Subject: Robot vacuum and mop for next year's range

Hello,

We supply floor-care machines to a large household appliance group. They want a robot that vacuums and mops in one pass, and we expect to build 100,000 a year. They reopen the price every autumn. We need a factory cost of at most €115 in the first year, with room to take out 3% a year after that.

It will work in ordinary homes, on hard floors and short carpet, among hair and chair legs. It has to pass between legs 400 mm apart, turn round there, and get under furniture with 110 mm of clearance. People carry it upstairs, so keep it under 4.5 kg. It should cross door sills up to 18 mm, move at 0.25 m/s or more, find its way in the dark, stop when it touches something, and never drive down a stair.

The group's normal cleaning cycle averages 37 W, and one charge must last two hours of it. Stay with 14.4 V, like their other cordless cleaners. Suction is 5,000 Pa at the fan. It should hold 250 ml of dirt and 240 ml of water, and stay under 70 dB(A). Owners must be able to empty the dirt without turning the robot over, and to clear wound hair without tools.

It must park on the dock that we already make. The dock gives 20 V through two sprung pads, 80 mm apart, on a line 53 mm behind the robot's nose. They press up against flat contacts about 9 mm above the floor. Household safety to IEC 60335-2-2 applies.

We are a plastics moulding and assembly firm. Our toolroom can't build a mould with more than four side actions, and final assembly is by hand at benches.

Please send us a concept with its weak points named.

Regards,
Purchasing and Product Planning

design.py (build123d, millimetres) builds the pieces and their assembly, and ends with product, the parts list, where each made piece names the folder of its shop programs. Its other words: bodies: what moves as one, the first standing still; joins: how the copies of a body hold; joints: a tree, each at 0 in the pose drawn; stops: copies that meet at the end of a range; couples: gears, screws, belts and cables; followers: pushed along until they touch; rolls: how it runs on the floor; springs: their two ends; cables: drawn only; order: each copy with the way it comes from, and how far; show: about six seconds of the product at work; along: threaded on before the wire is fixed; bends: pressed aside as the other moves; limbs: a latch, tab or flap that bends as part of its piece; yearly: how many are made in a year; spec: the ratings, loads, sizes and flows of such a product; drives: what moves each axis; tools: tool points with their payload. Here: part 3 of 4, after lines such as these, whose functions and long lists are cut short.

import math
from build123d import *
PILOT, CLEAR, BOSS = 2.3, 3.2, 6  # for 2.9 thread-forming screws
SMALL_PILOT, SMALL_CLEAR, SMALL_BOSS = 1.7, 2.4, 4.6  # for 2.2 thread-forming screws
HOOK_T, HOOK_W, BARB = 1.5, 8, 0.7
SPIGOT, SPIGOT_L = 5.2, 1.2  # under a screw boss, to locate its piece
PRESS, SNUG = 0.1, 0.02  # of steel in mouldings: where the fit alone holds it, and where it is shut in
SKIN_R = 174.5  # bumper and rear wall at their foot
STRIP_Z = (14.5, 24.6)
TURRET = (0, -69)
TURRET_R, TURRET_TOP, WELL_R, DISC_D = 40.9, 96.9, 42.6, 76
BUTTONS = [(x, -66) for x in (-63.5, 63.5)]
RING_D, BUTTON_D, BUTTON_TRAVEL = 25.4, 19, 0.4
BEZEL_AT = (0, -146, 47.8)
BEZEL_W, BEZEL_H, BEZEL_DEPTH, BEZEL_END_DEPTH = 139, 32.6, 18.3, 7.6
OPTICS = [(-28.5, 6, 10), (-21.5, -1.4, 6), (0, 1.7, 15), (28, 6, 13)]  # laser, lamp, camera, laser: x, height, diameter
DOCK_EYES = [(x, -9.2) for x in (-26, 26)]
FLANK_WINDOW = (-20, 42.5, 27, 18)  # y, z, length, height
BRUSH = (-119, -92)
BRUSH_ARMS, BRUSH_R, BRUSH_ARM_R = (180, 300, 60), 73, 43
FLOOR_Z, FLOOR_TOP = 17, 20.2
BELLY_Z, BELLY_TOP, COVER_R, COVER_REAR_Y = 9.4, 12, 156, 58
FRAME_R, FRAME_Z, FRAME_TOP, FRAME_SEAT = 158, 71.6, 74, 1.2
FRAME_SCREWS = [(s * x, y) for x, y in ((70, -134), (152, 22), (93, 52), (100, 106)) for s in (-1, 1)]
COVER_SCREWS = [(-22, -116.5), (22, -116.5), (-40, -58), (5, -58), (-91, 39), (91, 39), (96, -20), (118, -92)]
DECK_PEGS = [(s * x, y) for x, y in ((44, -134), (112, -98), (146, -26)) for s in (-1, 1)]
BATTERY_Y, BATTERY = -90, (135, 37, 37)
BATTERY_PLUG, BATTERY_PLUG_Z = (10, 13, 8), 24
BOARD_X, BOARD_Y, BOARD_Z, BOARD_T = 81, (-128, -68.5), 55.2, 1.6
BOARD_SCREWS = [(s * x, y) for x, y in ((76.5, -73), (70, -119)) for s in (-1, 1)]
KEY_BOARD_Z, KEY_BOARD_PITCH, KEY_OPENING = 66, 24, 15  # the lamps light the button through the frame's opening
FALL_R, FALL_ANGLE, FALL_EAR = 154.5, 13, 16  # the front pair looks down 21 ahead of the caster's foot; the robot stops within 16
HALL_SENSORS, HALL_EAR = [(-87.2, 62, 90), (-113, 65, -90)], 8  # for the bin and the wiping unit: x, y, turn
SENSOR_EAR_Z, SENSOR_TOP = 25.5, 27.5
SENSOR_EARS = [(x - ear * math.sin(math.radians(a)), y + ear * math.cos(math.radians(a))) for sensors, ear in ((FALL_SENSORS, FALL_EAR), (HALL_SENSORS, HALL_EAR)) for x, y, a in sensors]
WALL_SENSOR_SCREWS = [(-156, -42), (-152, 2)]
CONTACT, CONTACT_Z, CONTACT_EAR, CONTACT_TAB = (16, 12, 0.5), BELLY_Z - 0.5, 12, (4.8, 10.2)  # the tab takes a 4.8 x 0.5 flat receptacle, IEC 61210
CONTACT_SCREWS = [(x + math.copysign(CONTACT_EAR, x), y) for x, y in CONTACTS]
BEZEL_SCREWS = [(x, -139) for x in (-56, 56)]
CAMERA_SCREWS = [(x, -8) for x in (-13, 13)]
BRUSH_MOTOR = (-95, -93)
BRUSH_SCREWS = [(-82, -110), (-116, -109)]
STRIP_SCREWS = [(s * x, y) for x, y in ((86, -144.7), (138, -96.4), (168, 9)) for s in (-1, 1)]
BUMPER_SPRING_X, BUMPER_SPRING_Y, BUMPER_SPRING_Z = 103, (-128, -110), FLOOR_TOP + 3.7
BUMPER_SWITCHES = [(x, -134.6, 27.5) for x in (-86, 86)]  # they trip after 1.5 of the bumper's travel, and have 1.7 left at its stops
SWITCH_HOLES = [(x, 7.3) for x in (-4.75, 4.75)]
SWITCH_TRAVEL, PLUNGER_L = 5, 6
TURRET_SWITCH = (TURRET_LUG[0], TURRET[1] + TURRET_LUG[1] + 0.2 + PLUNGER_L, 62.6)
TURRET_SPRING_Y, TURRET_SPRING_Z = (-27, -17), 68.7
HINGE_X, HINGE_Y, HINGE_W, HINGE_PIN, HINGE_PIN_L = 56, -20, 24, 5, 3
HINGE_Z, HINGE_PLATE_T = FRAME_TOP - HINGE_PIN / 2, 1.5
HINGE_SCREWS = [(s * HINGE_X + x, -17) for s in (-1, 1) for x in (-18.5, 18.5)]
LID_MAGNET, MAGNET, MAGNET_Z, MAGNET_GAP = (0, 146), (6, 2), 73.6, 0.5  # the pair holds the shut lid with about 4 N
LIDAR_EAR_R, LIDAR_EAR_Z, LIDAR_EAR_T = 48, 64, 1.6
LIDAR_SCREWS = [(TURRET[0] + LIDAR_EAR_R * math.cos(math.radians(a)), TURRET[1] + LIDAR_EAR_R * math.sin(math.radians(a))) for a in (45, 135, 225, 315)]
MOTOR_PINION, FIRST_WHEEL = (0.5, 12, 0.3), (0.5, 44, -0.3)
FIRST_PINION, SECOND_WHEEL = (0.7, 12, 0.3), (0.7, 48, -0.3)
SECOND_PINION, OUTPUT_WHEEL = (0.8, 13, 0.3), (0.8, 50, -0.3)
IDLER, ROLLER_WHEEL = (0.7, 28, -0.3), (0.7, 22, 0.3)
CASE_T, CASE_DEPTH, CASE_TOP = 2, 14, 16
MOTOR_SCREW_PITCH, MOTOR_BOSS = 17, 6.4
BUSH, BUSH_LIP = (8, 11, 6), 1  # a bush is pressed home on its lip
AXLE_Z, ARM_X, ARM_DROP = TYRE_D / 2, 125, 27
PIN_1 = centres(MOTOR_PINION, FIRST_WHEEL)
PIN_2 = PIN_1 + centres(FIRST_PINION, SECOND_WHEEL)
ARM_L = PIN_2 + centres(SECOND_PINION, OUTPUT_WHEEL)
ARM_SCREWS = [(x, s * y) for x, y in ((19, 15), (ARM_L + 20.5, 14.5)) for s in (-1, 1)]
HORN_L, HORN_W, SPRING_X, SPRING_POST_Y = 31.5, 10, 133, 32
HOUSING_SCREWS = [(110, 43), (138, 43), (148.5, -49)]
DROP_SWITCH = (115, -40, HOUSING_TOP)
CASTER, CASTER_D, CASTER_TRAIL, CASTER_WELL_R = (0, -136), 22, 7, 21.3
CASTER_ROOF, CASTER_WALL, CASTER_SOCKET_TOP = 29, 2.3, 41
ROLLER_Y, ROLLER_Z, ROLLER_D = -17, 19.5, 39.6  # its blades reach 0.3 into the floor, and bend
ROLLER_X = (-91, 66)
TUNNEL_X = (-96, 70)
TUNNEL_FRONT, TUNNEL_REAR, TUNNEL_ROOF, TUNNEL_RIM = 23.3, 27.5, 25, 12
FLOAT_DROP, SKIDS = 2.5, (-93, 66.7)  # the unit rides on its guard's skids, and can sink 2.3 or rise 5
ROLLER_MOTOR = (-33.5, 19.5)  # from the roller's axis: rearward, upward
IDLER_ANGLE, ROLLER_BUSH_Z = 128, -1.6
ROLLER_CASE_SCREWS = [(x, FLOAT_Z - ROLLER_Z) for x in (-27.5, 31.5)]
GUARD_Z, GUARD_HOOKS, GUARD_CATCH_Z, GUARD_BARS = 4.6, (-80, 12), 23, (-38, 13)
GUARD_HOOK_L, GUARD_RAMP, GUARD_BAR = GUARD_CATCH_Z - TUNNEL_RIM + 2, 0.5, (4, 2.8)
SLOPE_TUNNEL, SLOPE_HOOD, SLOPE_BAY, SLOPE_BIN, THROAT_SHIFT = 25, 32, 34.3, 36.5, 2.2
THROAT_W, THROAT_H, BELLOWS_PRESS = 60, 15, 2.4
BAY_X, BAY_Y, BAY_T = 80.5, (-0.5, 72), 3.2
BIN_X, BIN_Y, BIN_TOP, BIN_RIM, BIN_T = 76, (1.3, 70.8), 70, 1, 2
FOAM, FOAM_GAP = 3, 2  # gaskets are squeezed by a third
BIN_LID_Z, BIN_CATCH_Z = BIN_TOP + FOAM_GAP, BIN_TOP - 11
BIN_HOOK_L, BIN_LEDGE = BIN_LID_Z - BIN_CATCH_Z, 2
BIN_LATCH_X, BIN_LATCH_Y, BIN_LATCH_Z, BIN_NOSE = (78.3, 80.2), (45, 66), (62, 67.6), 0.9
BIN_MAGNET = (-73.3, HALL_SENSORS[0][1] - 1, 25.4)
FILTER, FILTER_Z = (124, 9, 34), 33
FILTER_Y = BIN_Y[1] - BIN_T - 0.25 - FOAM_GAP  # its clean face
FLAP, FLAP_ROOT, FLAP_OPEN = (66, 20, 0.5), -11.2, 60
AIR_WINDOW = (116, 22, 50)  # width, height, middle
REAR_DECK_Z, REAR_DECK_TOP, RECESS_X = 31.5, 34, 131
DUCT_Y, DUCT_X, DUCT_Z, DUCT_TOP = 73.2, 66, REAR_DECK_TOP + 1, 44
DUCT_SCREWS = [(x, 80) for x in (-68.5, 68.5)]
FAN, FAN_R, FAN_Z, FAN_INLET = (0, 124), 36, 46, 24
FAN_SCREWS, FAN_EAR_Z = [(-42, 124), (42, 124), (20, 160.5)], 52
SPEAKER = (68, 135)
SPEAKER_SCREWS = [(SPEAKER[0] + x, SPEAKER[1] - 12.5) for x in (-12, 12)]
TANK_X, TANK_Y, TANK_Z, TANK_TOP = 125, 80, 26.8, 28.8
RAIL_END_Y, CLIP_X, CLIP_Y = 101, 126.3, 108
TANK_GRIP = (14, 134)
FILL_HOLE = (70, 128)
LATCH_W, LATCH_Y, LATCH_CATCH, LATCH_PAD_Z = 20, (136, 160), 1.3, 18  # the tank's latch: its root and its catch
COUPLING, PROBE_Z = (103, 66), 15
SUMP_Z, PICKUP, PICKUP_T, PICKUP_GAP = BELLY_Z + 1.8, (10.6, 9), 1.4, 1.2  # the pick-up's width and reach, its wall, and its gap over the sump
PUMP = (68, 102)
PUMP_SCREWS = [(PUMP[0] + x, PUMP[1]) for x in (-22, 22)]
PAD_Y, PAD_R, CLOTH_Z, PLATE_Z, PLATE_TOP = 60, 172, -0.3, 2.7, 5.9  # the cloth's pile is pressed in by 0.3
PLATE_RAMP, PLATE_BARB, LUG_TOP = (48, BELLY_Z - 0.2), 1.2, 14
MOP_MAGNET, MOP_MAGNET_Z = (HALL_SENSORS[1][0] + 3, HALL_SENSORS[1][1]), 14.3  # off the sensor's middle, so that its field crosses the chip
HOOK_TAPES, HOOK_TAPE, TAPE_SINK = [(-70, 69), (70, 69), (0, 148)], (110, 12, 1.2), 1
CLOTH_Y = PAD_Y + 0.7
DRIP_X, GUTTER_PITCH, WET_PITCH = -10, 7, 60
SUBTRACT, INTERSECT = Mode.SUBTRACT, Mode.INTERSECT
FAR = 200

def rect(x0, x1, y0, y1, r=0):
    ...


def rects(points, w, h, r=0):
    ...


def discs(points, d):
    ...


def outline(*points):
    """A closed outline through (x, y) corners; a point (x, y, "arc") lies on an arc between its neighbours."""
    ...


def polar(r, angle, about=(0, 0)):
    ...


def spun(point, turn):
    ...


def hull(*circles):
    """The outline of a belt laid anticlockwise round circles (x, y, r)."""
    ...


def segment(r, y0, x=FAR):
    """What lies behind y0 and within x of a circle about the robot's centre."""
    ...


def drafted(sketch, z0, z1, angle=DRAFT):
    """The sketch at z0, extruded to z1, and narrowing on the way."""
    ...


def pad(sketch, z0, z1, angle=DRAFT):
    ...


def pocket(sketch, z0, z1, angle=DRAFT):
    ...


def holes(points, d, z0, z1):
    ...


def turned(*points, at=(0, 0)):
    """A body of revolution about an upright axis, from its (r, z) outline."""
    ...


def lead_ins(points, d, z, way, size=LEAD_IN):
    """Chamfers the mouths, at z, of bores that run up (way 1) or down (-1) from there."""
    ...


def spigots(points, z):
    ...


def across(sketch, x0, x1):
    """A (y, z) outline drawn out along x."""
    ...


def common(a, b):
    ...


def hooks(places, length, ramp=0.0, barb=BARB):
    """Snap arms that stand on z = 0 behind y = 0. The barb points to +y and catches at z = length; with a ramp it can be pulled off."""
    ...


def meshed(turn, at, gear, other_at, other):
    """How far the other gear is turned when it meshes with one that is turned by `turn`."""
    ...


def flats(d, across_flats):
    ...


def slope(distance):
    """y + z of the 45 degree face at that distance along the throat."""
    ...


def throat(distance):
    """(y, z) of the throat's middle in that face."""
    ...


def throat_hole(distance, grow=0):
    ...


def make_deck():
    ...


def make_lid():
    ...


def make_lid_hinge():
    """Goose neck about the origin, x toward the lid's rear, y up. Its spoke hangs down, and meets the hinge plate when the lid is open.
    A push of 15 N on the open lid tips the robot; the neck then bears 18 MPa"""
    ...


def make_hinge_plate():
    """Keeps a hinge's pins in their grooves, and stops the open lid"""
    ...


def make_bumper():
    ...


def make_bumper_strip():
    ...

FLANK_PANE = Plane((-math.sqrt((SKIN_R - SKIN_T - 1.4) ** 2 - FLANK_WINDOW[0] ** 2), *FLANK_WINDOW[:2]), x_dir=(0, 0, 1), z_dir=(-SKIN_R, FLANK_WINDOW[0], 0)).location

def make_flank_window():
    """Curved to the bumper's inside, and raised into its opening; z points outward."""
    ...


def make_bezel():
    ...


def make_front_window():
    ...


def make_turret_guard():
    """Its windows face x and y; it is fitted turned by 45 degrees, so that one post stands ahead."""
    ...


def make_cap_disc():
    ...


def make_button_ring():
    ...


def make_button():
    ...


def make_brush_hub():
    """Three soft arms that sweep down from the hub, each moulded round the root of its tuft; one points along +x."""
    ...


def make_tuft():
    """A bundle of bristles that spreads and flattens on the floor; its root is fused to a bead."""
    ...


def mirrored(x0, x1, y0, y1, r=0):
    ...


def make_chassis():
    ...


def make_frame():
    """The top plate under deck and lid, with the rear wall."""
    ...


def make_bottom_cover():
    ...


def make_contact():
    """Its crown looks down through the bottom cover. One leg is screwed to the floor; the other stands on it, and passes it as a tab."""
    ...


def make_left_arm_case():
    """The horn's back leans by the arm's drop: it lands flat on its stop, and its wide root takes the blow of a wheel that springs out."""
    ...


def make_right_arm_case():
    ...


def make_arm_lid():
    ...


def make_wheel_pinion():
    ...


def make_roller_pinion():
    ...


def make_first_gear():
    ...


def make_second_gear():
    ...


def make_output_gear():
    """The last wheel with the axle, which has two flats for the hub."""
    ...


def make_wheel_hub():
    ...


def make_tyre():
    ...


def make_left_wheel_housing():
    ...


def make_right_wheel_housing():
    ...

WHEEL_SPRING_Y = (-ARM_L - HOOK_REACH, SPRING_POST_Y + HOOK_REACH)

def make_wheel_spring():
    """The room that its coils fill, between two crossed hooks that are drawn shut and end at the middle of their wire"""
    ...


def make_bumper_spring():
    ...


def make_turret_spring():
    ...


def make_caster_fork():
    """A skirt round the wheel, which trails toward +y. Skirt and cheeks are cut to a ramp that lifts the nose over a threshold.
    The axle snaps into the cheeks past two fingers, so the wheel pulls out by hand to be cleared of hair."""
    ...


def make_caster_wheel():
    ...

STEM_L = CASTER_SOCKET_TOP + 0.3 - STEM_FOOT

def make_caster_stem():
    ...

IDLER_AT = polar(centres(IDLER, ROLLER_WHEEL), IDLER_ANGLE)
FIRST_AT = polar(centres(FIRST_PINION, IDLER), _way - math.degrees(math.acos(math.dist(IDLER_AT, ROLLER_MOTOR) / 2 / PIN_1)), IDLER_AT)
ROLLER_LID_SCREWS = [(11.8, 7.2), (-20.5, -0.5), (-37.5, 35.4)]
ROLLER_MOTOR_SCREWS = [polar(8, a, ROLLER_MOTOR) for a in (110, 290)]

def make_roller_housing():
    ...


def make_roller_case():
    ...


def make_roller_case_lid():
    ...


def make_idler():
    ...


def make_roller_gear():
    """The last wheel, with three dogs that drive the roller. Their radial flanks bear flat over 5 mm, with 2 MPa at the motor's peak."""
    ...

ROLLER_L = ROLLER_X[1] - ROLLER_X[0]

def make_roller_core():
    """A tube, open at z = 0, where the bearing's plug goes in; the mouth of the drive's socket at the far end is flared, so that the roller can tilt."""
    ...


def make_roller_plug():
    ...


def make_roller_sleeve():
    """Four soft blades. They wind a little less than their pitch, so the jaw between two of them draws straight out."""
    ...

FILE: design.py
def make_bearing_cap():
    """Sits in the housing's end slot; y is up, z toward the roller."""
    plan = outline((-6, TUNNEL_RIM - ROLLER_Z), (6, TUNNEL_RIM - ROLLER_Z), (6, 0), (0, 6, "arc"), (-6, 0))
    with BuildPart() as p:
        pad(plan, 2.5, -0.7)
        pad(discs([(0, 0)], 14.6), 2.5, 3.6, 0)
        holes([(0, 0)], 7 - PRESS, 0.6, 3.6)
        lead_ins([(0, 0)], 7 - PRESS, 3.6, -1, 0.3)
        holes([(0, 0)], 5.4, 0.3, 0.6)
    return p.part


def guard_form(inset=0.0):
    """A shallow tray, with a ramp ahead that lifts it over thresholds."""
    front, ramp = ROLLER_Y - TUNNEL_FRONT, BELLY_Z + inset * math.sqrt(2)
    with BuildPart() as p:
        pad(rect(TUNNEL_X[0] + inset, TUNNEL_X[1] - inset, front + inset, ROLLER_Y + TUNNEL_REAR - inset, 4.5 - inset), TUNNEL_RIM, GUARD_Z + inset, 10)
        add(across(outline((front, ramp + 0.4), (front + ramp + 0.4, 0), (front, 0)), -FAR, FAR), mode=SUBTRACT)
    return p.part


def guard_hooks():
    front, rear = ROLLER_Y - TUNNEL_FRONT - 1.1, ROLLER_Y + TUNNEL_REAR + 1.1
    return [Pos(x, y, TUNNEL_RIM - 2) * Rot(0, 0, turn) for x in GUARD_HOOKS for y, turn in ((front, 0), (rear, 180))]


def make_roller_guard():
    with BuildPart() as p:
        add(guard_form())
        add([place * s for place in guard_hooks() for s in drafted(rect(-6, 6, -2, 2.5), 0, 2, 0)])
        add(guard_form(2), mode=SUBTRACT)
        hooks(guard_hooks(), GUARD_HOOK_L, GUARD_RAMP)  # each lets go at about 10 N
        pocket(rect(ROLLER_X[0] - 0.5, ROLLER_X[1] - 1, ROLLER_Y - 16, ROLLER_Y + 16.5, 2), GUARD_Z, GUARD_Z + 2, 0)
        pad(rects([(x, ROLLER_Y + 0.5) for x in GUARD_BARS], GUARD_BAR[0], 36.6), GUARD_Z, GUARD_Z + GUARD_BAR[1], 0)
        skid = outline((ROLLER_Y - 7, GUARD_Z), (ROLLER_Y + 1, 0.5), (ROLLER_Y + 6, 0, "arc"), (ROLLER_Y + 11, 0.5), (ROLLER_Y + 19, GUARD_Z))  # behind the side brush's sweep
        add([common(across(skid, x - 2, x + 2), drafted(rect(x - 1.1, x + 1.1, -60, 30), GUARD_Z, -1, 1)) for x in SKIDS])
    return p.part


def make_guard_lip():
    with BuildPart() as p:
        extrude(rects([(0, 0)], ROLLER_L - 6, 4, 0.5), 4)
    return p.part


def bellows_rings(inset):
    rows = ((SLOPE_TUNNEL - BELLOWS_PRESS, 2), (SLOPE_TUNNEL + 1.9, 6), (SLOPE_HOOD - 0.2, 1.2), (SLOPE_BAY + 1, 1.2), (SLOPE_BIN + 0.5, 2.6))
    with BuildPart() as p:
        loft([Pos(0, 0, z) * rects([(0, 0)], THROAT_W + 2 * (grow - inset), THROAT_H + 2 * (grow - inset), 4 + grow - inset) for z, grow in rows], ruled=True)
    return p.part


def make_bellows():
    """40 Shore A; z runs along the throat. Its flange lies on the bay's slope; its deep fold presses lightly on the roller housing even when that has sunk, and its lip on the bin."""
    with BuildPart() as p:
        add(bellows_rings(0))
        pad(rects([(0, 0)], THROAT_W + 12, THROAT_H + 10, 5), SLOPE_BAY, SLOPE_BAY + 1, 0)
        add(bellows_rings(1.25), mode=SUBTRACT)
    return p.part


# ======== Bin, duct and seals

def bin_form(inset=0.0):
    floor, face = FLOOR_TOP + inset, slope(SLOPE_BIN + inset)
    with BuildPart() as p:
        pad(bin_plan(inset), BIN_TOP, floor)
        add(across(outline((-10, face + 10), (face - 10, 10), (-10, 10)), -FAR, FAR), mode=SUBTRACT)
    return p.part


def bin_plan(inset=0.0):
    return rect(inset - BIN_X, BIN_X - inset, BIN_Y[0] + inset, BIN_Y[1] - inset, 5 - inset)


def air_window(y0, y1):
    w, h, z = AIR_WINDOW
    return Plane.XZ * drafted(rects([(0, z)], w, h, 2), -y0, -y1)[0]


def make_bin():
    w, t, h = FILTER
    rear, front = BIN_Y[1] - BIN_T, FILTER_Y - t
    with BuildPart() as p:
        add(bin_form())
        add(across(outline((rear - 0.4, FLOOR_TOP), (BIN_Y[1], FLOOR_TOP + 2.4), (BIN_Y[1], FLOOR_TOP)), -FAR, FAR), mode=SUBTRACT)  # lead-in past the duct's gasket
        pad(bin_plan(-BIN_RIM), BIN_TOP, BIN_TOP - 2.8, 0)
        pad(rects([(s * BIN_X, 38 + y) for s in (-1, 1) for y in (-2.5, 2.5)], 2 * BIN_LEDGE, 2), BIN_TOP, BIN_CATCH_Z)  # ribs for the lid's hooks
        # Ribs that bear on the bay's front wall, against the gasket's push
        side = outline((BAY_Y[0] + 0.2, BIN_TOP), (BAY_Y[0] + 0.35, 58), (BIN_Y[0] + 0.5, 54), (BIN_Y[0] + 0.5, BIN_TOP))
        add([common(across(side, x - 2, x + 2), drafted(rect(x - 0.9, x + 0.9, -5, 5), BIN_TOP, 53)) for x in (-34, 34)])
        add(bin_form(BIN_T), mode=SUBTRACT)
        throat_hole(SLOPE_BIN + BIN_T / 2)
        # Guides and ledges for the filter; a straight bead on each guide presses it on its gasket
        with BuildPart():
            pad(mirrored(w / 2 + 0.2, w / 2 + 2.3, front - 2.6, rear + 1) + mirrored(w / 2 - 3.6, w / 2 + 1, front - 2.6, front - 0.4), FLOOR_TOP + 1, BIN_TOP - 3, 0.55)
            pad(mirrored(w / 2 - 2.4, w / 2 - 1.2, front - 1.3, front), FLOOR_TOP + 1, BIN_TOP - 5, 0)
            pad(rect(-w / 2 - 1, w / 2 + 1, FILTER_Y - 2.6, FILTER_Y - 1) + rects([(x, rear - 4) for x in (-40, 0, 40)], 1.6, 10), FLOOR_TOP + 1, FILTER_Z, 0.55)
            add(bin_form(1), mode=INTERSECT)
        add(air_window(BIN_Y[1] + 1, rear - 1), mode=SUBTRACT)
        # Pocket for the magnet that tells the robot that the bin is in
        (x, y, z), (d, t) = BIN_MAGNET, MAGNET
        pad(rect(x - 1, x + t + 1.5, y - d / 2 - 1.5, y + d / 2 + 1.5), FLOOR_TOP + 1, z + d / 2)
        pocket(rect(x - 0.1, x + t + 0.1, y - d / 2 - 0.1, y + d / 2 + 0.1), z + d / 2, z - d / 2, 0.55)
    return p.part


def make_bin_flap():
    """Lies on the throat from inside, glued along y = 0. The air lifts it; it keeps the dirt in when the bin is carried."""
    with BuildPart() as p:
        extrude(rect(-FLAP[0] / 2, FLAP[0] / 2, 0, FLAP[1], 1), FLAP[2])
    return p.part


def make_filter_gasket():
    w, _, h = FILTER
    with BuildPart() as p:
        extrude(rects([(0, 0)], w, h, 1.5) - rects([(0, 0)], w - 8, h - 10, 0.5), FOAM)
    return p.part


def bin_hooks():
    return [Pos(s * (BIN_X + BIN_LEDGE), 38, BIN_LID_Z) * Rot(0, 0, -90 * s) * Rot(180, 0, 0) for s in (-1, 1)]


FINGER_WELLS = [(x, 36) for x in (-20, 20)]


def make_bin_lid():
    z, (x0, x1), (y0, y1) = BIN_LID_Z, BIN_LATCH_X, BIN_LATCH_Y
    with BuildPart() as p:
        pad(bin_plan(-BIN_RIM) + mirrored(BIN_X, x1, 31, y0), z, z + 2.2, 0)
        pad(bin_plan(BIN_T + 0.3) - bin_plan(BIN_T + 1.7), z, z - 3.6)
        pad(rects([(0, y) for y in (14, 52)], 2 * (BIN_X - BIN_T - 1), 1.4), z, z - 9)  # keep the lid flat on its gasket
        pad(rects(FINGER_WELLS, 22, 28, 7), z, z - 8, 5)
        pocket(rects(FINGER_WELLS, 18.4, 24.4, 5.2), z + 2.2, z - 6, 5)
        pad(rects([(x, FILTER_Y - 3.5) for x in (-45, 0, 45)], 1.4, 9), z, FILTER_Z + FILTER[2], 0.6)  # hold the filter down
        hooks(bin_hooks(), BIN_HOOK_L)
        # Spring latches: each nose catches under the frame's edge, and its ramp lets go at about 7 N; a long lead-in lies below it
        arms = mirrored(x0, x1, y0 - 2, y1)
        pad(arms, z, z + 2.2, 0)
        pad(arms, z, BIN_LATCH_Z[1])
        for s in (-1, 1):
            tip, root = s * (BAY_X + BIN_NOSE), s * (x1 - 0.3)
            nose = outline((root, FRAME_Z + 0.5), (tip, FRAME_Z - 1), (tip, FRAME_Z - 1.9), (root + s * 0.2, BIN_LATCH_Z[0]), (s * (x0 + 0.4), BIN_LATCH_Z[0]), (s * (x0 + 0.2), FRAME_Z + 0.5))
            with BuildPart():
                extrude(Plane.XZ.offset(-y1) * nose, 6, dir=(0, -1, 0))
                add(drafted(rect(-FAR, FAR, y1 - 4.3, y1 - 0.3), FRAME_Z + 0.5, BIN_LATCH_Z[0]), mode=INTERSECT)
    return p.part


def make_bin_gasket():
    with BuildPart() as p:
        extrude(bin_plan(-BIN_RIM) - bin_plan(BIN_T), FOAM)
    return p.part


def duct_plan(inset=0.0):
    with BuildSketch() as s:
        add(rect(inset - DUCT_X, DUCT_X - inset, DUCT_Y + inset, 86 - inset))
        add(hull((-24, 92, 15 - inset), (24, 92, 15 - inset), (*FAN, 22 - inset)))
    return s.sketch


def duct_form(inset=0.0):
    with BuildPart() as p:
        pad(duct_plan(inset), DUCT_Z, DUCT_TOP - inset)
        pad(rect(inset - DUCT_X, DUCT_X - inset, DUCT_Y + inset, 86 - inset), DUCT_Z, 68 - inset)
    return p.part


def make_duct():
    with BuildPart() as p:
        add(duct_form())
        pad(discs(DUCT_SCREWS, BOSS + 1), DUCT_Z, 43)
        pad(discs(DUCT_SCREWS, SPIGOT), DUCT_Z, REAR_DECK_TOP, 0)  # feet that locate it, and set the seal's squeeze
        spigots(DUCT_SCREWS, REAR_DECK_TOP)
        add(duct_form(2.1), mode=SUBTRACT)
        holes(DUCT_SCREWS, PILOT, REAR_DECK_Z, 41.8)
        holes([FAN], FAN_INLET + 2, DUCT_TOP - 2.1, DUCT_TOP)
        add(air_window(DUCT_Y - 1, DUCT_Y + 3.5), mode=SUBTRACT)
    return p.part


def make_duct_gasket():
    w, h, _ = AIR_WINDOW
    with BuildPart() as p:
        extrude(rects([(0, 0)], w + 14, h + 9, 3) - rects([(0, 0)], w, h, 2), 4)
    return p.part


def make_duct_seal():
    with BuildPart() as p:
        extrude(duct_plan() - duct_plan(4), 1.5)
    return p.part


def make_fan_gasket():
    with BuildPart() as p:
        extrude(discs([(0, 0)], FAN_INLET + 16) - discs([(0, 0)], FAN_INLET + 2), FOAM)
    return p.part


def make_muffler():
    with BuildPart() as p:
        extrude(rects([(0, 0)], 36, 28, 2), 8)
    return p.part


def make_battery_pad():
    with BuildPart() as p:
        extrude(rects([(0, 0)], BATTERY[0] - 15, BATTERY[1] - 7, 2), 3)
    return p.part


# ======== Tank and wiping unit

def tank_plan(inset=0.0):
    with BuildSketch() as s:
        add(segment(SKIN_R - inset, TANK_Y + inset, TANK_X - inset))
        fillet(s.vertices(), 5 - inset)
    return s.sketch


def water_plan(inset=0.0):
    """The tank's plan less the dry notch that its latch works in."""
    x, y = TANK_GRIP
    return tank_plan(inset) - rect(-x - inset, x + inset, y - inset, FAR, 5 + inset)


def tank_form(inset=0.0):
    return drafted(water_plan(inset), TANK_Z, BELLY_Z + 1.3 * inset)[0]


def valve_seat(d, y0, y1):
    return Plane.XZ * drafted(discs([(COUPLING[0], PROBE_Z)], d), -y0, -y1, 0)[0]


def make_tank():
    with BuildPart() as p:
        add(tank_form())
        add(tank_form(2), mode=SUBTRACT)
        pad(rects([(x, 122) for x in (-45, 45)], 1.6, 44), BELLY_Z + 2, TANK_Z, 0.6)  # baffles, which carry the top
        pocket(rect(COUPLING[0] - 7, COUPLING[0] + 7, TANK_Y + 2.2, TANK_Y + 12), BELLY_Z + 2.6, SUMP_Z, 0)  # sump
        add(valve_seat(5.6, TANK_Y - 1, TANK_Y + 3), mode=SUBTRACT)
    return p.part


def make_tank_top():
    """Its tongue has two square catches that stand in the chassis's window; a pull draws them further in. A finger presses the pad down with 7 N, and pulls on its rim."""
    w, (root, catch), z = LATCH_W / 2, LATCH_Y, LATCH_PAD_Z
    with BuildPart() as p:
        pad(tank_plan() + rect(-TANK_X - 4, TANK_X + 4, TANK_Y + 1, RAIL_END_Y, 2) + rect(-CLIP_X - 2, CLIP_X + 2, RAIL_END_Y - 2, CLIP_Y + 7, 1), TANK_Z, TANK_TOP, 0)
        pocket(mirrored(CLIP_X, FAR, CLIP_Y - HOOK_W / 2 - 0.1, CLIP_Y + HOOK_W / 2 + 0.1), TANK_Z, TANK_TOP, 0)  # notches for the wiping plate's clips
        pad(water_plan(2.2) - water_plan(3.5), TANK_Z, TANK_Z - 1.5, 0)
        pad(segment(SKIN_R, 0, TANK_X - 6) - discs([(0, 0)], 2 * (SKIN_R - 2)), TANK_TOP, REAR_DECK_Z - 0.7, 0)
        pocket(rect(-w - 1.5, w + 1.5, root, FAR) - rect(-w, w, root - 1, catch + 1), TANK_Z, REAR_DECK_Z, 0)
        step = outline((catch + 1, TANK_TOP), (catch + 2.5, TANK_TOP), (catch + 5, z), (172.3, z), (172.6, z + 2.2), (174, z + 2.2), (174.2, z - 2), (catch + 3.4, z - 2), (catch + 1, TANK_Z))
        add(common(across(step, -w, w), drafted(rect(-w, w, catch - 2, FAR), TANK_TOP, z - 3)))
        top = REAR_DECK_Z + LATCH_CATCH
        barb = outline((catch - 8, TANK_TOP), (catch - 1.5, top), (catch - 0.05, top), (catch, TANK_TOP))
        add([common(across(barb, x - 2, x + 2), drafted(rect(x - 1, x + 1, root, FAR), TANK_TOP, top)) for x in (-4, 4)])
        holes([FILL_HOLE], 14, TANK_Z, TANK_TOP)
        # Pick-up: a hood round the valve, whose edges are welded to the tank's front wall, so that the pump draws from the sump
        (wide, reach), valve = PICKUP, [(COUPLING[0], TANK_Y)]
        hood = rects(valve, wide, 2 * reach, 2) - rects(valve, wide - 2 * PICKUP_T, 2 * (reach - PICKUP_T), 2 - PICKUP_T)
        add(common(drafted(hood, TANK_Z, SUMP_Z + PICKUP_GAP, 0.55), tank_form(2)))
    return p.part


def make_tank_plug():
    with BuildPart() as p:
        add(turned((0, 1.3), (10, 1.3), (10, 0), (7.3, 0), (7.3, -2), (7.8, -2.4), (6.6, -4.5), (5.3, -4.5), (5.3, 0), (0, 0)))
        pad(rect(8, 16, -4, 4, 2), 0, 1.3, 0)
        holes([(0, 0)], 1.3, 0, 1.3)  # vent
    return p.part


def probe_bore():
    return Plane.XZ * drafted(discs([(0, PROBE_Z)], 1.85), COUPLING[1] - TANK_Y - 4, 0.9, 0.55)[0]


def make_coupling():
    """One barb draws from the probe in the tank's valve; the other drips into the wiping plate's gutter. Their collars locate it in the floor."""
    z, barbs = PROBE_Z, [(0, 0), (DRIP_X, 0)]
    with BuildPart() as p:
        pad(hull((DRIP_X, 0, 4), (8, -1, 3.6), (0, 0, 4.2)), z, FLOOR_Z, 0)
        add([turned((0, FLOOR_Z), (2.65, FLOOR_Z), (2.6, FLOOR_TOP - 1), (1.8, FLOOR_TOP - 1), (1.75, 23.5), (2.15, 23.5), (1.65, 26), (0, 26), at=barb) for barb in barbs])
        pad(discs(barbs[1:], 4), z, BELLY_Z + 0.2, 1)
        pad(discs(barbs[:1], 5), z, z - 2.2, 0)
        add(Plane.XZ * drafted(discs([(0, z)], 3.8), 0, COUPLING[1] - TANK_Y - 4, 0)[0])
        add(probe_bore(), mode=SUBTRACT)
        pocket(discs(barbs, 1.7), 26, z, 0.55)
        pocket(discs(barbs[1:], 1.63), BELLY_Z + 0.2, z, 0.55)
        holes([(8, -1)], CLEAR, z, FLOOR_Z)
    return p.part


def plate_hooks():
    return [Pos(s * (CLIP_X + 0.05), CLIP_Y, PLATE_TOP) * Rot(0, 0, 90 * s) for s in (-1, 1)]


def wiping_plan(r, y):
    with BuildSketch() as s:
        add(segment(r, y))
        fillet(s.vertices(), 8)
    return s.sketch


def gutter(grow=0.0):
    """It forks twice, so that the water has the same way to each of the four holes."""
    y, step, w = COUPLING[1], GUTTER_PITCH, 3.6 + 2 * grow
    forks = [(s * WET_PITCH, y + step) for s in (-1, 1)]
    with BuildSketch() as s:
        add(rect(-w / 2, COUPLING[0] + DRIP_X + 6 + grow, y - w / 2 - 1, y + w / 2))
        add(rects([(x, fork + step / 2) for x, fork in [(0, y), *forks]], w, step))
        add(rects([(0, y + step)], 2 * WET_PITCH + w, w))
        add(rects([(x, fork + step) for x, fork in forks], WET_PITCH + w, w))
    return s.sketch

def make_wiping_plate():
    """Its front is a ramp that starts under the belly and ends in a lip ahead of the cloth. Lugs round the tank take the drag; the clips only bear its weight."""
    (nose, top), lip = PLATE_RAMP, PLATE_Z - 1.2
    side = outline((nose, top), (nose, top - 0.6), (PAD_Y - 1.5, lip), (PAD_Y, lip), (PAD_Y, PLATE_Z), (FAR, PLATE_Z), (FAR, PLATE_TOP), (nose + 8.5, PLATE_TOP), (nose + 3.5, top))
    with BuildPart() as p:
        add(across(side, -FAR, FAR))
        add(drafted(wiping_plan(PAD_R, nose - 1), 0, top + 1, 0), mode=INTERSECT)
        pad(gutter(1.3) - gutter(), PLATE_TOP, PLATE_TOP + 2, 0)
        holes([(k * WET_PITCH / 2, COUPLING[1] + 2 * GUTTER_PITCH) for k in (-3, -1, 1, 3)], 1.6, PLATE_Z, PLATE_TOP)
        pad(rects([(x, 112) for x in (-100, 100)], 1.6, 40) + rects([(x, 122) for x in (-35, 35)], 1.6, 70), PLATE_TOP, BELLY_Z)
        lugs = mirrored(TANK_X - 0.2, TANK_X + 2, TANK_Y + 6, TANK_Y + 20) + mirrored(TANK_X - 15, TANK_X - 5, TANK_Y - 2, TANK_Y + 0.2) + rect(-6, 6, TANK_GRIP[1] - 0.2, TANK_GRIP[1] + 2)
        pad(lugs, PLATE_TOP, LUG_TOP, 3)
        hooks(plate_hooks(), TANK_TOP - PLATE_TOP, barb=PLATE_BARB)
        # Post for the magnet that tells the robot that the unit is on, and beds for the hook tapes
        pad(discs([MOP_MAGNET], MAGNET[0] + 3.2), PLATE_TOP, MOP_MAGNET_Z + MAGNET[1])
        holes([MOP_MAGNET], MAGNET[0] + 0.1, MOP_MAGNET_Z, MOP_MAGNET_Z + MAGNET[1])
        pocket(discs([MOP_MAGNET], MAGNET[0] - 0.6), PLATE_Z, MOP_MAGNET_Z - 1.8)
        pocket(rects(HOOK_TAPES, HOOK_TAPE[0] + 0.6, HOOK_TAPE[1] + 0.6, 1), PLATE_Z, PLATE_Z + TAPE_SINK, 0)
    return p.part


def make_cloth():
    """Microfibre pile, laminated to a loop velour that faces up."""
    with BuildPart() as p:
        extrude(wiping_plan(PAD_R + 2, CLOTH_Y), PLATE_Z - CLOTH_Z)
    return p.part


def make_cloth_hem():
    """A binding folded round the cloth's straight edge, and sewn into its pile."""
    y, t, h = CLOTH_Y, 0.4, PLATE_Z - CLOTH_Z
    with BuildPart() as p:
        add(across(outline((y - t, 0), (y + 9, 0), (y + 9, t), (y, t), (y, h - t), (y + 2, h - t), (y + 2, h), (y - t, h)), -152, 152))
    return p.part


# ======== Boards

def make_main_board():
    with BuildPart() as p:
        extrude(rect(-BOARD_X, BOARD_X, *BOARD_Y, 3), BOARD_T)
        holes(BOARD_SCREWS, CLEAR, 0, BOARD_T)
    return p.part


KEY_BOARD = (31, 22)


def make_key_board():
    with BuildPart() as p:
        extrude(rects([(0, 0)], *KEY_BOARD, 2), BOARD_T)
        holes([(s * KEY_BOARD_PITCH / 2, 0) for s in (-1, 1)], SMALL_CLEAR, 0, BOARD_T)
    return p.part


# ======== Bought parts

def tapping_screw(d, length):
    head = 1.9 * d
    return turned((0, -length), (0.1 * d, -length), (d / 2, 0.8 * d - length), (d / 2, 0), (head / 2, 0), (head / 2, 0.48 * d), (0.33 * head, 0.83 * d), (0, 0.83 * d))


def pan_screw(d, length, head, high):
    return turned((0, -length), (0.38 * d, -length), (d / 2, 0.12 * d - length), (d / 2, 0), (head / 2, 0), (head / 2, 0.45 * high), (0.29 * head, high), (0, high))


def ring(bore, outside, length):
    return turned((bore / 2, 0), (outside / 2, 0), (outside / 2, length), (bore / 2, length))


def make_bush():
    (bore, outside, length), c = BUSH, 0.3
    r, rim = bore / 2, outside / 2
    return turned((r + c, 0), (rim - c, 0), (rim, c), (rim, length - c), (rim - c, length), (r + c, length), (r, length - c), (r, c))


def slab(length, width, height):
    with BuildPart() as p:
        extrude(rects([(0, 0)], length, width, 1), height)
    return p.part


def cylinder(d, length):
    return turned((0, 0), (d / 2, 0), (d / 2, length), (0, length))


def dowel(d, length):
    return turned((0, 0), (0.4 * d, 0), (d / 2, 0.1 * d), (d / 2, length - 0.1 * d), (0.4 * d, length), (0, length))


def motor_can(d, length, boss, pitch, tail):
    """Front face on z = 0; its tail carries the encoder or the suppressor board."""
    with BuildPart() as p:
        add(turned((0, 1.5), (boss / 2, 1.5), (boss / 2, 0), (d / 2 - 0.6, 0), (d / 2, -0.6), (d / 2, -length), (d / 2 - 1.2, -length), (d / 2 - 1.2, -length - tail), (0, -length - tail)))
        holes([(0, s * pitch / 2) for s in (-1, 1)], 2.5, 0, -4)
        holes([(0, 0)], 2.5, 1.5, 2 - length)
        holes([(0, 0)], d - 8, -5, 4 - length)
    return p.part


def motor_rotor(d, length, shaft):
    with BuildPart() as p:
        pad(discs([(0, 0)], d - 9), -5.5, 4.5 - length, 0)
        pad(discs([(0, 0)], shaft), 2.2 - length, 4.4, 0)
        pad(flats(shaft, shaft - 0.4), 4.4, 8.8, 0)
    return p.part


def make_switch():
    """Lies on z = 0; its plunger looks toward -y."""
    with BuildPart() as p:
        extrude(rect(-9.9, 9.9, 0, 10.2, 0.8), 6.4)
        holes(SWITCH_HOLES, SMALL_CLEAR, 0, 6.4)
        pocket(rect(-1.6, 1.6, 0, 8.5), 0.6, 5.4, 0)
    return p.part


def make_switch_plunger():
    with BuildPart() as p:
        pad(rect(-1.5, 1.5, -PLUNGER_L, 8.5 - SWITCH_TRAVEL), 0.7, 5.3, 0)
    return p.part


def make_tact_switch():
    with BuildPart() as p:
        extrude(rects([(0, 0)], 6, 6), 3.5)
        holes([(0, 0)], 3.6, 2 - BUTTON_TRAVEL, 3.5)
    return p.part


def sensor_ear(y):
    pad(hull((0, 0, 2.8), (0, y, 2.8)), SENSOR_EAR_Z, SENSOR_TOP, 0)
    holes([(0, y)], SMALL_CLEAR, SENSOR_EAR_Z, SENSOR_TOP)


def make_hall_sensor():
    """The chip stands 1 behind the face opposite the ear, and senses through that face."""
    with BuildPart() as p:
        pad(rects([(0, 0)], 8, 6, 0.5), FLOOR_TOP, SENSOR_TOP, 0)
        sensor_ear(HALL_EAR)
    return p.part


def make_receptacle():
    """In its sleeve; it is pushed onto a contact's tab."""
    with BuildPart() as p:
        pad(rects([(0, 0)], 3.4, 7.4, 1), FLOOR_TOP + 0.5, FLOOR_TOP + 15, 0)
        pocket(rects([(0, 0)], CONTACT[2] - 2 * SNUG, CONTACT_TAB[0] - 2 * SNUG), FLOOR_TOP, FLOOR_Z + CONTACT_TAB[1], 0)
    return p.part


def make_fall_sensor():
    """Looks down through the floor."""
    with BuildPart() as p:
        pad(rects([(0, 0)], 6, 17, 1), FLOOR_Z - 1, FLOOR_TOP, 0)
        pad(rects([(0, 0)], 8.6, 20, 1), FLOOR_TOP, SENSOR_TOP, 0)
        sensor_ear(FALL_EAR)
        holes([(0, y) for y in (-4.5, 4.5)], 4, FLOOR_Z - 1, FLOOR_Z + 1)
    return p.part


def make_tank_valve():
    return turned((2.3, -0.8), (3.6, -0.8), (3.6, 0), (2.95, 0), (2.95, 2), (3.4, 2), (2.5, 4), (1.8, 4), (1.8, 0))


def make_wall_sensor():
    y, z = FLANK_WINDOW[:2]
    with BuildPart() as p:
        pad(rect(-163, -152, y - 12, y + 12, 1), 36, 49, 0)
        pad(hull((*WALL_SENSOR_SCREWS[0], 3.2), (*WALL_SENSOR_SCREWS[1], 3.2)), 36, 38, 0)
        holes(WALL_SENSOR_SCREWS, CLEAR, 36, 38)
        add(across(discs([(y - 5, z), (y + 5, z)], 6), -164, -161), mode=SUBTRACT)
    return p.part


def make_camera():
    """In the bezel's coordinates."""
    with BuildPart() as p:
        pad(rects([(0, 0.5)], 72, 25, 2), 6, 8, 0)
        pad(rect(-8, 8, -3, 11, 1), 6, 3, 0)
        for x, y, d in OPTICS:
            add(turned((0, 8), (d / 2 - 0.4, 8), (d / 2 - 0.4, 16), (d / 3, 16), (d / 4, 14.5), (d / 8, 15.1, "arc"), (0, 15.3), at=(x, y)))
        pad(discs(DOCK_EYES, 2.6), 8, 16.6, 0)
        holes(CAMERA_SCREWS, SMALL_CLEAR, 6, 8)
    return p.part


def make_lidar_base():
    z = LIDAR_EAR_Z
    with BuildPart() as p:
        pad(discs([(0, 0)], 76), z - 1.5, z + 2, 0)
        pad(discs([(0, 0)], 73), z + 2, 74, 0)
        pad(hull((0, 47, 12.5), (0, 20, 20)), z - 1.5, z + 2, 0)  # belt cover
        pad(discs([(0, 47)], 24.4), z - 1.5, 55, 0)  # motor
        pad(Sketch() + [hull((*polar(LIDAR_EAR_R, a), 4), (*polar(30, a), 5)) for a in (45, 135, 225, 315)], z + 2 - LIDAR_EAR_T, z + 2, 0)
        holes([polar(LIDAR_EAR_R, a) for a in (45, 135, 225, 315)], CLEAR, z, z + 2)
        holes([(0, 0)], 37.2, z + 2, 74)
    return p.part


def make_lidar_head():
    with BuildPart() as p:
        add(turned((0, LIDAR_EAR_Z + 2.1), (18.5, LIDAR_EAR_Z + 2.1), (18.5, 74.5), (33.5, 74.5), (33.5, 91.5), (32, 93), (0, 93)))
        for turn, wide in ((-103, 14.5), (-160, 7.4)):  # receiver lens, laser
            add(Rot(0, 0, turn) * across(rects([(0, 84.6 + 1.6 * (wide < 10))], wide, 7.4, 3.6), 22, 35), mode=SUBTRACT)
    return p.part


def make_brush_gearmotor():
    with BuildPart() as p:
        pad(hull((*BRUSH, 10.8), (*BRUSH_MOTOR, 13)), FLOOR_TOP, 31, 0)
        pad(discs([BRUSH_MOTOR], 24.4), 31, 57, 0)
        pad(discs([BRUSH], 12), FLOOR_TOP, 14.9, 0)
        pad(Sketch() + [hull((*ear, 3.3), (*near, 6)) for ear, near in zip(BRUSH_SCREWS, (BRUSH_MOTOR, BRUSH))], 27.5, 29.5, 0)
        holes(BRUSH_SCREWS, CLEAR, 27.5, 29.5)
        holes([BRUSH], 8.6, 14.9, 26)
    return p.part


def make_brush_shaft():
    with BuildPart() as p:
        pad(discs([(0, 0)], 8.5), 14, 25.9, 0)
        pad(rects([(0, 0)], 5.9, 5.9), 14, 9.8, 0)
        add(turned((0, 10), (1.5, 10), (1.5, 7.9), (1.8, 7.4), (1.8, 7.1), (1, 6), (0, 6)))  # knob that holds the side brush
    return p.part


def make_fan():
    z, out = FAN_Z, rect(-42, 0, 13, FAN_R)
    ears = [(x - FAN[0], y - FAN[1]) for x, y in FAN_SCREWS]
    with BuildPart() as p:
        pad(discs([(0, 0)], 2 * FAN_R) + out, z, z + 17, 0)
        pad(Sketch() + [hull((x, y, 5), (x * 0.7, y * 0.7, 6)) for x, y in ears], FAN_EAR_Z, FAN_EAR_Z + 2, 0)
        pad(discs([(0, 0)], 36), z + 17, z + 23, 0)
        pad(hull(*[(*polar(16, a), 5) for a in (30, 150, 270)]), z + 23, z + 24.5, 0)  # driver board
        pocket(discs([(0, 0)], 2 * FAN_R - 3.6) + rect(-43, 0, 14.8, FAN_R - 1.8), z + 1.8, z + 15.2, 0)
        holes([(0, 0)], FAN_INLET, z, z + 2)
        holes([(0, 0)], 26.2, z + 15, z + 21.5)
        holes(ears, 6, FAN_EAR_Z, FAN_EAR_Z + 2)
    return p.part


def make_impeller():
    z = FAN_Z + 2.4
    with BuildPart() as p:
        add(turned((0, z + 7.2), (30, z + 7.2), (30, z + 8.4), (13, z + 8.4), (13, FAN_Z + 21.4), (0, FAN_Z + 21.4)))
        add(ring(FAN_INLET, 60, 1.2).moved(Location((0, 0, z))))
        with PolarLocations(0, 9):
            add(drafted(outline(polar(13, 0), (*polar(22, 28), "arc"), polar(29.5, 45), polar(29.5, 42), (*polar(22, 24.5), "arc"), polar(13, -5)), z + 1.2, z + 7.2, 0))
    return p.part


def grommet(bore, neck, flange, grip, lip):
    """Its groove starts at z = 0."""
    return turned((bore / 2, -lip), (flange / 2, -lip), (flange / 2, 0), (neck / 2, 0), (neck / 2, grip), (flange / 2, grip), (flange / 2, grip + lip), (bore / 2, grip + lip))


def make_pump():
    with BuildPart() as p:
        pad(rects([(0, 0)], 34, 22, 6), REAR_DECK_TOP + 0.5, 46, 0)
        pad(rects([(0, 0)], 51, 7, 3.4), 42, 44, 0)
        pad(discs([(0, 0)], 15.5), 46, 66, 0)
        pad(discs([(12.5, y) for y in (-5, 5)], 3.4), 46, 52, 0)
        holes([(x - PUMP[0], 0) for x, _ in PUMP_SCREWS], CLEAR, 42, 44)
    return p.part


def make_speaker():
    """In its box; it faces +y."""
    with BuildPart() as p:
        pad(rects([(0, 0)], 34, 16, 2), REAR_DECK_TOP + 0.5, 66, 0)
        pad(rect(-16, 16, -16, 0, 2), 42, 44, 0)
        holes([(x - SPEAKER[0], y - SPEAKER[1]) for x, y in SPEAKER_SCREWS], CLEAR, 42, 44)
        add(Plane.XZ * drafted(discs([(0, 50)], 26), -8, -5, 60)[0], mode=SUBTRACT)
    return p.part


def make_battery():
    """Eight 18650 cells in a sleeve, two by two by two."""
    length, w, h = BATTERY
    with BuildPart() as p:
        add(across(rects([(0, h / 2)], w, h, 9.2), -length / 2, length / 2))
        add(Pos(length / 2 - 4, 0, BATTERY_PLUG_Z - BELLY_TOP) * make_battery_plug(2 * SNUG), mode=SUBTRACT)
    return p.part


def make_battery_plug(less=0.0):
    with BuildPart() as p:
        length, w, h = BATTERY_PLUG
        add(across(rects([(0, 0)], w - less, h - less, 0.8), 0, length))
    return p.part


def make_filter():
    """Pleats in a frame with three bars; it lies on z = 0."""
    w, t, h = FILTER
    with BuildPart() as p:
        extrude(rects([(0, 0)], w, h, 1.5) - rects([(0, 0)], w - 6, h - 6), t)
        folds = [(-w / 2 + 2 + k * (w - 4) / 40, 1.2 + (t - 3) * (k % 2)) for k in range(41)]
        extrude(Plane.XZ * outline(*folds, *[(x, z + 0.8) for x, z in folds[::-1]]), h / 2 - 2, both=True)
        pad(rects([(x, 0) for x in (-30, 0, 30)], 2, h - 4), 0, t, 0)
    return p.part


# ======== Places

UP, DOWN, LEFT, RIGHT, AHEAD, ASTERN = [0, 0, 1], [0, 0, -1], [1, 0, 0], [-1, 0, 0], [0, -1, 0], [0, 1, 0]
SIDES = {"left": 1, "right": -1}
FLIP = Rot(180, 0, 0)
ARMS = [Plane((s * ARM_X, -ARM_L, AXLE_Z), x_dir=ASTERN, z_dir=(s, 0, 0)).location for s in SIDES.values()]
ROLLER_CASE = Plane((TUNNEL_X[1], ROLLER_Y, ROLLER_Z), x_dir=ASTERN, z_dir=LEFT).location
ROLLER = Plane((ROLLER_X[0], ROLLER_Y, ROLLER_Z), x_dir=ASTERN, z_dir=LEFT).location
BEZEL = Pos(BEZEL_AT) * Rot(90, 0, 0)
BELLOWS = Plane((0, *throat(0)), x_dir=LEFT, z_dir=(0, 1, 1)).location
BIN_FLAP = BELLOWS * Pos(0, FLAP_ROOT, SLOPE_BIN + BIN_T)
SWITCHES = [Pos(x, y, z) for x, y, z in BUMPER_SWITCHES[::-1]] + [Pos(s * DROP_SWITCH[0], *DROP_SWITCH[1:]) for s in SIDES.values()] + [Pos(TURRET_SWITCH)]
MAGNETS = [*[Pos(*LID_MAGNET, z) for z in (MAGNET_Z, MAGNET_Z - MAGNET_GAP - MAGNET[1])], Pos(BIN_MAGNET) * Rot(0, 90, 0), Pos(*MOP_MAGNET, MOP_MAGNET_Z)]
KEY_TOP = KEY_BOARD_Z + BOARD_T

SECOND_TURN = meshed(0, (ARM_L, 0), OUTPUT_WHEEL, (PIN_2, 0), SECOND_PINION)
FIRST_TURN = meshed(SECOND_TURN, (PIN_2, 0), SECOND_WHEEL, (PIN_1, 0), FIRST_PINION)
MOTOR_TURN = meshed(FIRST_TURN, (PIN_1, 0), FIRST_WHEEL, (0, 0), MOTOR_PINION)
IDLER_TURN = meshed(0, (0, 0), ROLLER_WHEEL, IDLER_AT, IDLER)
ROLLER_FIRST_TURN = meshed(IDLER_TURN, IDLER_AT, IDLER, FIRST_AT, FIRST_PINION)
ROLLER_MOTOR_TURN = meshed(ROLLER_FIRST_TURN, FIRST_AT, FIRST_WHEEL, ROLLER_MOTOR, MOTOR_PINION)


def at(points, z, turn=Rot(), frame=Pos()):
    return [frame * Pos(x, y, z) * turn for x, y, *_ in points]


# Screws by what they hold
SCREWS = {
    "wall": at(WALL_SENSOR_SCREWS, 38), "brush motor": at(BRUSH_SCREWS, 29.5),
    "left housing": at(HOUSING_SCREWS, FLOOR_Z, FLIP), "right housing": at([(-x, y) for x, y in HOUSING_SCREWS], FLOOR_Z, FLIP),
    "left wheel": at([(ARM_L, 0)], -16, FLIP, ARMS[0]), "right wheel": at([(ARM_L, 0)], -16, FLIP, ARMS[1]),
    "roller case": at(ROLLER_CASE_SCREWS, CASE_T, frame=ROLLER_CASE), "cover": at(COVER_SCREWS, FLOOR_Z - 2, FLIP), "duct": at(DUCT_SCREWS, REAR_DECK_Z, FLIP),
    "pump": at(PUMP_SCREWS, 44), "speaker": at(SPEAKER_SCREWS, 44), "coupling": at([(COUPLING[0] + 8, COUPLING[1] - 1)], PROBE_Z, FLIP),
    "bezel": at(BEZEL_SCREWS, BEZEL_AT[2] - BEZEL_H / 2 + 1.85), "board": at(BOARD_SCREWS, BOARD_Z + BOARD_T), "lidar": at(LIDAR_SCREWS, LIDAR_EAR_Z + 2 - LIDAR_EAR_T, FLIP),
    "frame": at(FRAME_SCREWS, FRAME_TOP - FRAME_SEAT)}
SHORT_SCREWS = {
    "left arm": at(ARM_SCREWS, CASE_TOP, frame=ARMS[0]), "right arm": at(ARM_SCREWS, CASE_TOP, frame=ARMS[1]), "roller lid": at(ROLLER_LID_SCREWS, CASE_TOP, frame=ROLLER_CASE),
    "camera": at(CAMERA_SCREWS, 6, FLIP, BEZEL), "hinge": at(HINGE_SCREWS, FRAME_TOP + HINGE_PLATE_T),
    "keys": at([(x + s * KEY_BOARD_PITCH / 2, y) for x, y in BUTTONS for s in (-1, 1)], KEY_BOARD_Z, FLIP),
    "sensors": at(SENSOR_EARS, SENSOR_TOP), "contacts": at(CONTACT_SCREWS, FLOOR_Z - CONTACT[2], FLIP)}
SWITCH_SCREWS = {k: at(SWITCH_HOLES, 6.4, frame=place) for k, place in enumerate(SWITCHES, 1)}
MOTOR_SCREWS = {"left": at([(0, s * MOTOR_SCREW_PITCH / 2) for s in (-1, 1)], CASE_T, frame=ARMS[0]), "right": at([(0, s * MOTOR_SCREW_PITCH / 2) for s in (-1, 1)], CASE_T, frame=ARMS[1]),
                "roller": at(ROLLER_MOTOR_SCREWS, CASE_T, frame=ROLLER_CASE)}
FAMILIES = {"Screw": SCREWS, "Short screw": SHORT_SCREWS, "Switch screw": SWITCH_SCREWS, "Motor screw": MOTOR_SCREWS}


def places(family):
    return [place for group in family.values() for place in group]


def screws(name, *keys):
    owners = [key for key, group in FAMILIES[name].items() for _ in group]
    return [f"{name}-{k}" for k, key in enumerate(owners, 1) if key in keys]


def copies(name, *numbers):
    return [f"{name}-{k}" for k in numbers]


if __name__ == "__main__":
    screw, short_screw, switch_screw, fan_screw = tapping_screw(2.9, 9.5), tapping_screw(2.2, 6.5), tapping_screw(2.2, 13), tapping_screw(2.9, 13)
    motor_screw, strip_screw, insert, washer = pan_screw(2.5, 5, 5, 2.1), pan_screw(3, 6, 5.6, 2.4), ring(3, 4, -4), ring(3.2, 7, 0.5)
    gear_pin, bush, socket, fan_mount = dowel(2, 16), make_bush(), grommet(5, 8, 11, FRAME_TOP - FRAME_Z, 1.4), grommet(4, 6, 9, 2, 2)
    wheel_motor, wheel_rotor = motor_can(24.4, 30.8, MOTOR_BOSS, MOTOR_SCREW_PITCH, 5), motor_rotor(24.4, 30.8, 2)
    arm_lid, wheel_pinion, first_gear, second_gear, output_gear = make_arm_lid(), make_wheel_pinion(), make_first_gear(), make_second_gear(), make_output_gear()
    wheel_hub, tyre, wheel_spring, bumper_spring = make_wheel_hub(), make_tyre(), make_wheel_spring(), make_bumper_spring()
    switch, plunger, tact_switch, tact_key = make_switch(), make_switch_plunger(), make_tact_switch(), dowel(3.5, 3)
    hinge, hinge_plate, button, button_ring, key_board = make_lid_hinge(), make_hinge_plate(), make_button(), make_button_ring(), make_key_board()
    tuft, contact, fall_sensor, magnet, fan_sleeve = make_tuft(), make_contact(), make_fall_sensor(), cylinder(*MAGNET), ring(3.1, 4, 6)
    hall_sensor, receptacle, hook_tape = make_hall_sensor(), make_receptacle(), slab(*HOOK_TAPE)
    assembly = Compound(children=[
        Pos() * make_chassis(),  # Chassis-1
        Pos() * make_bottom_cover(),  # Bottom cover-1
        Pos() * make_frame(),  # Upper frame-1
        Pos() * make_deck(),  # Deck-1
        *[place * socket for place in at(DECK_PEGS, FRAME_Z)],  # Deck socket
        Pos() * make_lid(),  # Lid-1
        *[Plane((s * HINGE_X, HINGE_Y, HINGE_Z), x_dir=ASTERN, z_dir=LEFT).location * hinge for s in (-1, 1)],  # Lid hinge
        *[Pos(s * HINGE_X, HINGE_SCREWS[0][1], FRAME_TOP) * hinge_plate for s in (-1, 1)],  # Hinge plate
        *[place * magnet for place in MAGNETS],  # Magnet
        Pos() * make_bumper(),  # Bumper-1
        Pos() * make_bumper_strip(),  # Bumper strip-1
        FLANK_PANE * make_flank_window(),  # Flank window-1
        *[place * insert for place in at(STRIP_SCREWS, STRIP_Z[1] + 0.2, FLIP)],  # Insert
        *[place * strip_screw for place in at(STRIP_SCREWS, STRIP_Z[1] - 1.8, FLIP)],  # Strip screw
        *[Pos(s * BUMPER_SPRING_X, BUMPER_SPRING_Y[0], BUMPER_SPRING_Z) * Rot(-90, 0, 0) * bumper_spring for s in SIDES.values()],  # Bumper spring
        *[place * switch for place in SWITCHES],  # Microswitch
        *[place * plunger for place in SWITCHES],  # Microswitch plunger
        BEZEL * make_bezel(),  # Bezel-1
        BEZEL * Pos(0, 0, BEZEL_DEPTH - 1.2) * make_front_window(),  # Front window-1
        BEZEL * make_camera(),  # Camera unit-1
        spun(TURRET, 45) * make_turret_guard(),  # Turret guard-1
        Pos(*TURRET, TURRET_TOP - 0.5) * make_cap_disc(),  # Cap disc-1
        Pos(0, TURRET_SPRING_Y[0], TURRET_SPRING_Z) * Rot(-90, 0, 0) * make_turret_spring(),  # Turret spring-1
        Pos(TURRET) * make_lidar_base(),  # Lidar base-1
        Pos(TURRET) * make_lidar_head(),  # Lidar head-1
        *[place * button for place in at(BUTTONS, 0)],  # Button
        *[place * button_ring for place in at(BUTTONS, 0)],  # Button ring
        *[place * key_board for place in at(BUTTONS, KEY_BOARD_Z)],  # Key board
        *[place * tact_switch for place in at(BUTTONS, KEY_TOP)],  # Tact switch
        *[place * tact_key for place in at(BUTTONS, KEY_TOP + 2)],  # Tact switch key
        ARMS[0] * make_left_arm_case(),  # Left arm case-1
        ARMS[1] * make_right_arm_case(),  # Right arm case-1
        *[arm * arm_lid for arm in ARMS],  # Arm lid
        *[arm * wheel_motor for arm in ARMS],  # Wheel motor
        *[arm * Rot(0, 0, MOTOR_TURN) * wheel_rotor for arm in ARMS],  # Wheel motor rotor
        *[arm * Rot(0, 0, MOTOR_TURN) * wheel_pinion for arm in ARMS],  # Wheel pinion
        *[arm * spun((PIN_1, 0), FIRST_TURN) * first_gear for arm in ARMS],  # First gear
        *[arm * spun((PIN_2, 0), SECOND_TURN) * second_gear for arm in ARMS],  # Second gear
        *[arm * Pos(ARM_L, 0) * output_gear for arm in ARMS],  # Output gear
        *[arm * Pos(ARM_L, 0) * wheel_hub for arm in ARMS],  # Wheel hub
        *[arm * Pos(ARM_L, 0) * tyre for arm in ARMS],  # Tyre
        *[arm * Pos(x, 0) * gear_pin for arm in ARMS for x in (PIN_1, PIN_2)],  # Gear pin
        *[arm * Pos(ARM_L, 0, z) * bush for arm in ARMS for z in (-6, CASE_TOP - 6)],  # Bush
        Pos() * make_left_wheel_housing(),  # Left wheel housing-1
        Pos() * make_right_wheel_housing(),  # Right wheel housing-1
        *[Pos(s * SPRING_X, WHEEL_SPRING_Y[0], AXLE_Z + HORN_L) * Rot(-90, 0, 90) * wheel_spring for s in SIDES.values()],  # Wheel spring
        Pos(CASTER) * make_caster_fork(),  # Caster fork-1
        Pos(0, CASTER[1] + CASTER_TRAIL, CASTER_D / 2) * Rot(0, 90, 0) * make_caster_wheel(),  # Caster wheel-1
        Pos(-10, CASTER[1] + CASTER_TRAIL, CASTER_D / 2) * Rot(0, 90, 0) * dowel(3, 20),  # Caster axle-1
        Pos(*CASTER, CASTER_SOCKET_TOP + 0.3 - STEM_L) * make_caster_stem(),  # Caster stem-1
        Pos(*CASTER, CASTER_ROOF - 0.8) * ring(4.3, 9, 0.8),  # Caster washer-1
        Pos() * make_roller_housing(),  # Roller housing-1
        ROLLER_CASE * make_roller_case(),  # Roller gear case-1
        ROLLER_CASE * make_roller_case_lid(),  # Roller gear lid-1
        ROLLER_CASE * spun(ROLLER_MOTOR, 20) * motor_can(27.7, 38, 10, 16, 2),  # Roller motor-1
        ROLLER_CASE * spun(ROLLER_MOTOR, ROLLER_MOTOR_TURN) * motor_rotor(27.7, 38, 2.3),  # Roller motor rotor-1
        ROLLER_CASE * spun(ROLLER_MOTOR, ROLLER_MOTOR_TURN) * make_roller_pinion(),  # Roller pinion-1
        ROLLER_CASE * spun(FIRST_AT, ROLLER_FIRST_TURN) * first_gear,  # First gear-3
        ROLLER_CASE * spun(IDLER_AT, IDLER_TURN) * make_idler(),  # Idler-1
        ROLLER_CASE * make_roller_gear(),  # Roller gear-1
        *[place * gear_pin for place in at([FIRST_AT, IDLER_AT], 0, frame=ROLLER_CASE)],  # Gear pin
        ROLLER_CASE * Pos(0, 0, ROLLER_BUSH_Z) * bush,  # Bush-5
        ROLLER * make_roller_core(),  # Roller core-1
        ROLLER * make_roller_sleeve(),  # Roller sleeve-1
        ROLLER * make_roller_plug(),  # Roller plug-1
        ROLLER * Pos(0, 0, -4.5) * dowel(3, 12),  # Roller pin-1
        ROLLER * Pos(0, 0, -4.5) * ring(3, 4.3, 3),  # Roller bearing inner ring-1
        ROLLER * Pos(0, 0, -4.5) * ring(4.4, 7, 3),  # Roller bearing outer ring-1
        ROLLER * Pos(0, 0, -5.1) * make_bearing_cap(),  # Bearing cap-1
        Pos() * make_roller_guard(),  # Roller guard-1
        Pos(sum(ROLLER_X) / 2, ROLLER_Y + 20, GUARD_Z - 4) * make_guard_lip(),  # Guard lip-1
        BELLOWS * make_bellows(),  # Bellows-1
        Pos() * make_brush_gearmotor(),  # Brush gearmotor-1
        Pos(BRUSH) * make_brush_shaft(),  # Brush shaft-1
        spun(BRUSH, BRUSH_ARMS[0]) * make_brush_hub(),  # Side brush-1
        *[spun(BRUSH, a) * tuft for a in BRUSH_ARMS],  # Tuft
        Pos() * make_bin(),  # Bin-1
        Pos() * make_bin_lid(),  # Bin lid-1
        Pos(0, 0, BIN_LID_Z - FOAM) * make_bin_gasket(),  # Bin gasket-1
        BIN_FLAP * make_bin_flap(),  # Bin flap-1
        Pos(0, FILTER_Y, FILTER_Z + FILTER[2] / 2) * Rot(90, 0, 0) * make_filter(),  # Filter-1
        Pos(0, FILTER_Y, FILTER_Z + FILTER[2] / 2) * Rot(-90, 0, 0) * make_filter_gasket(),  # Filter gasket-1
        Pos(0, 0, REAR_DECK_TOP) * make_duct_seal(),  # Duct seal-1
        Pos() * make_duct(),  # Duct-1
        Pos(0, DUCT_Y + 0.2, AIR_WINDOW[2]) * Rot(90, 0, 0) * make_duct_gasket(),  # Duct gasket-1
        Pos(*FAN, DUCT_TOP) * make_fan_gasket(),  # Fan gasket-1
        Pos(FAN) * make_fan(),  # Fan-1
        Pos(FAN) * make_impeller(),  # Fan impeller-1

        *[place * fan_mount for place in at(FAN_SCREWS, FAN_EAR_Z)],  # Fan mount
        *[place * fan_sleeve for place in at(FAN_SCREWS, FAN_EAR_Z - 2)],  # Fan sleeve
        *[place * washer for place in at(FAN_SCREWS, FAN_EAR_Z + 4)],  # Fan washer
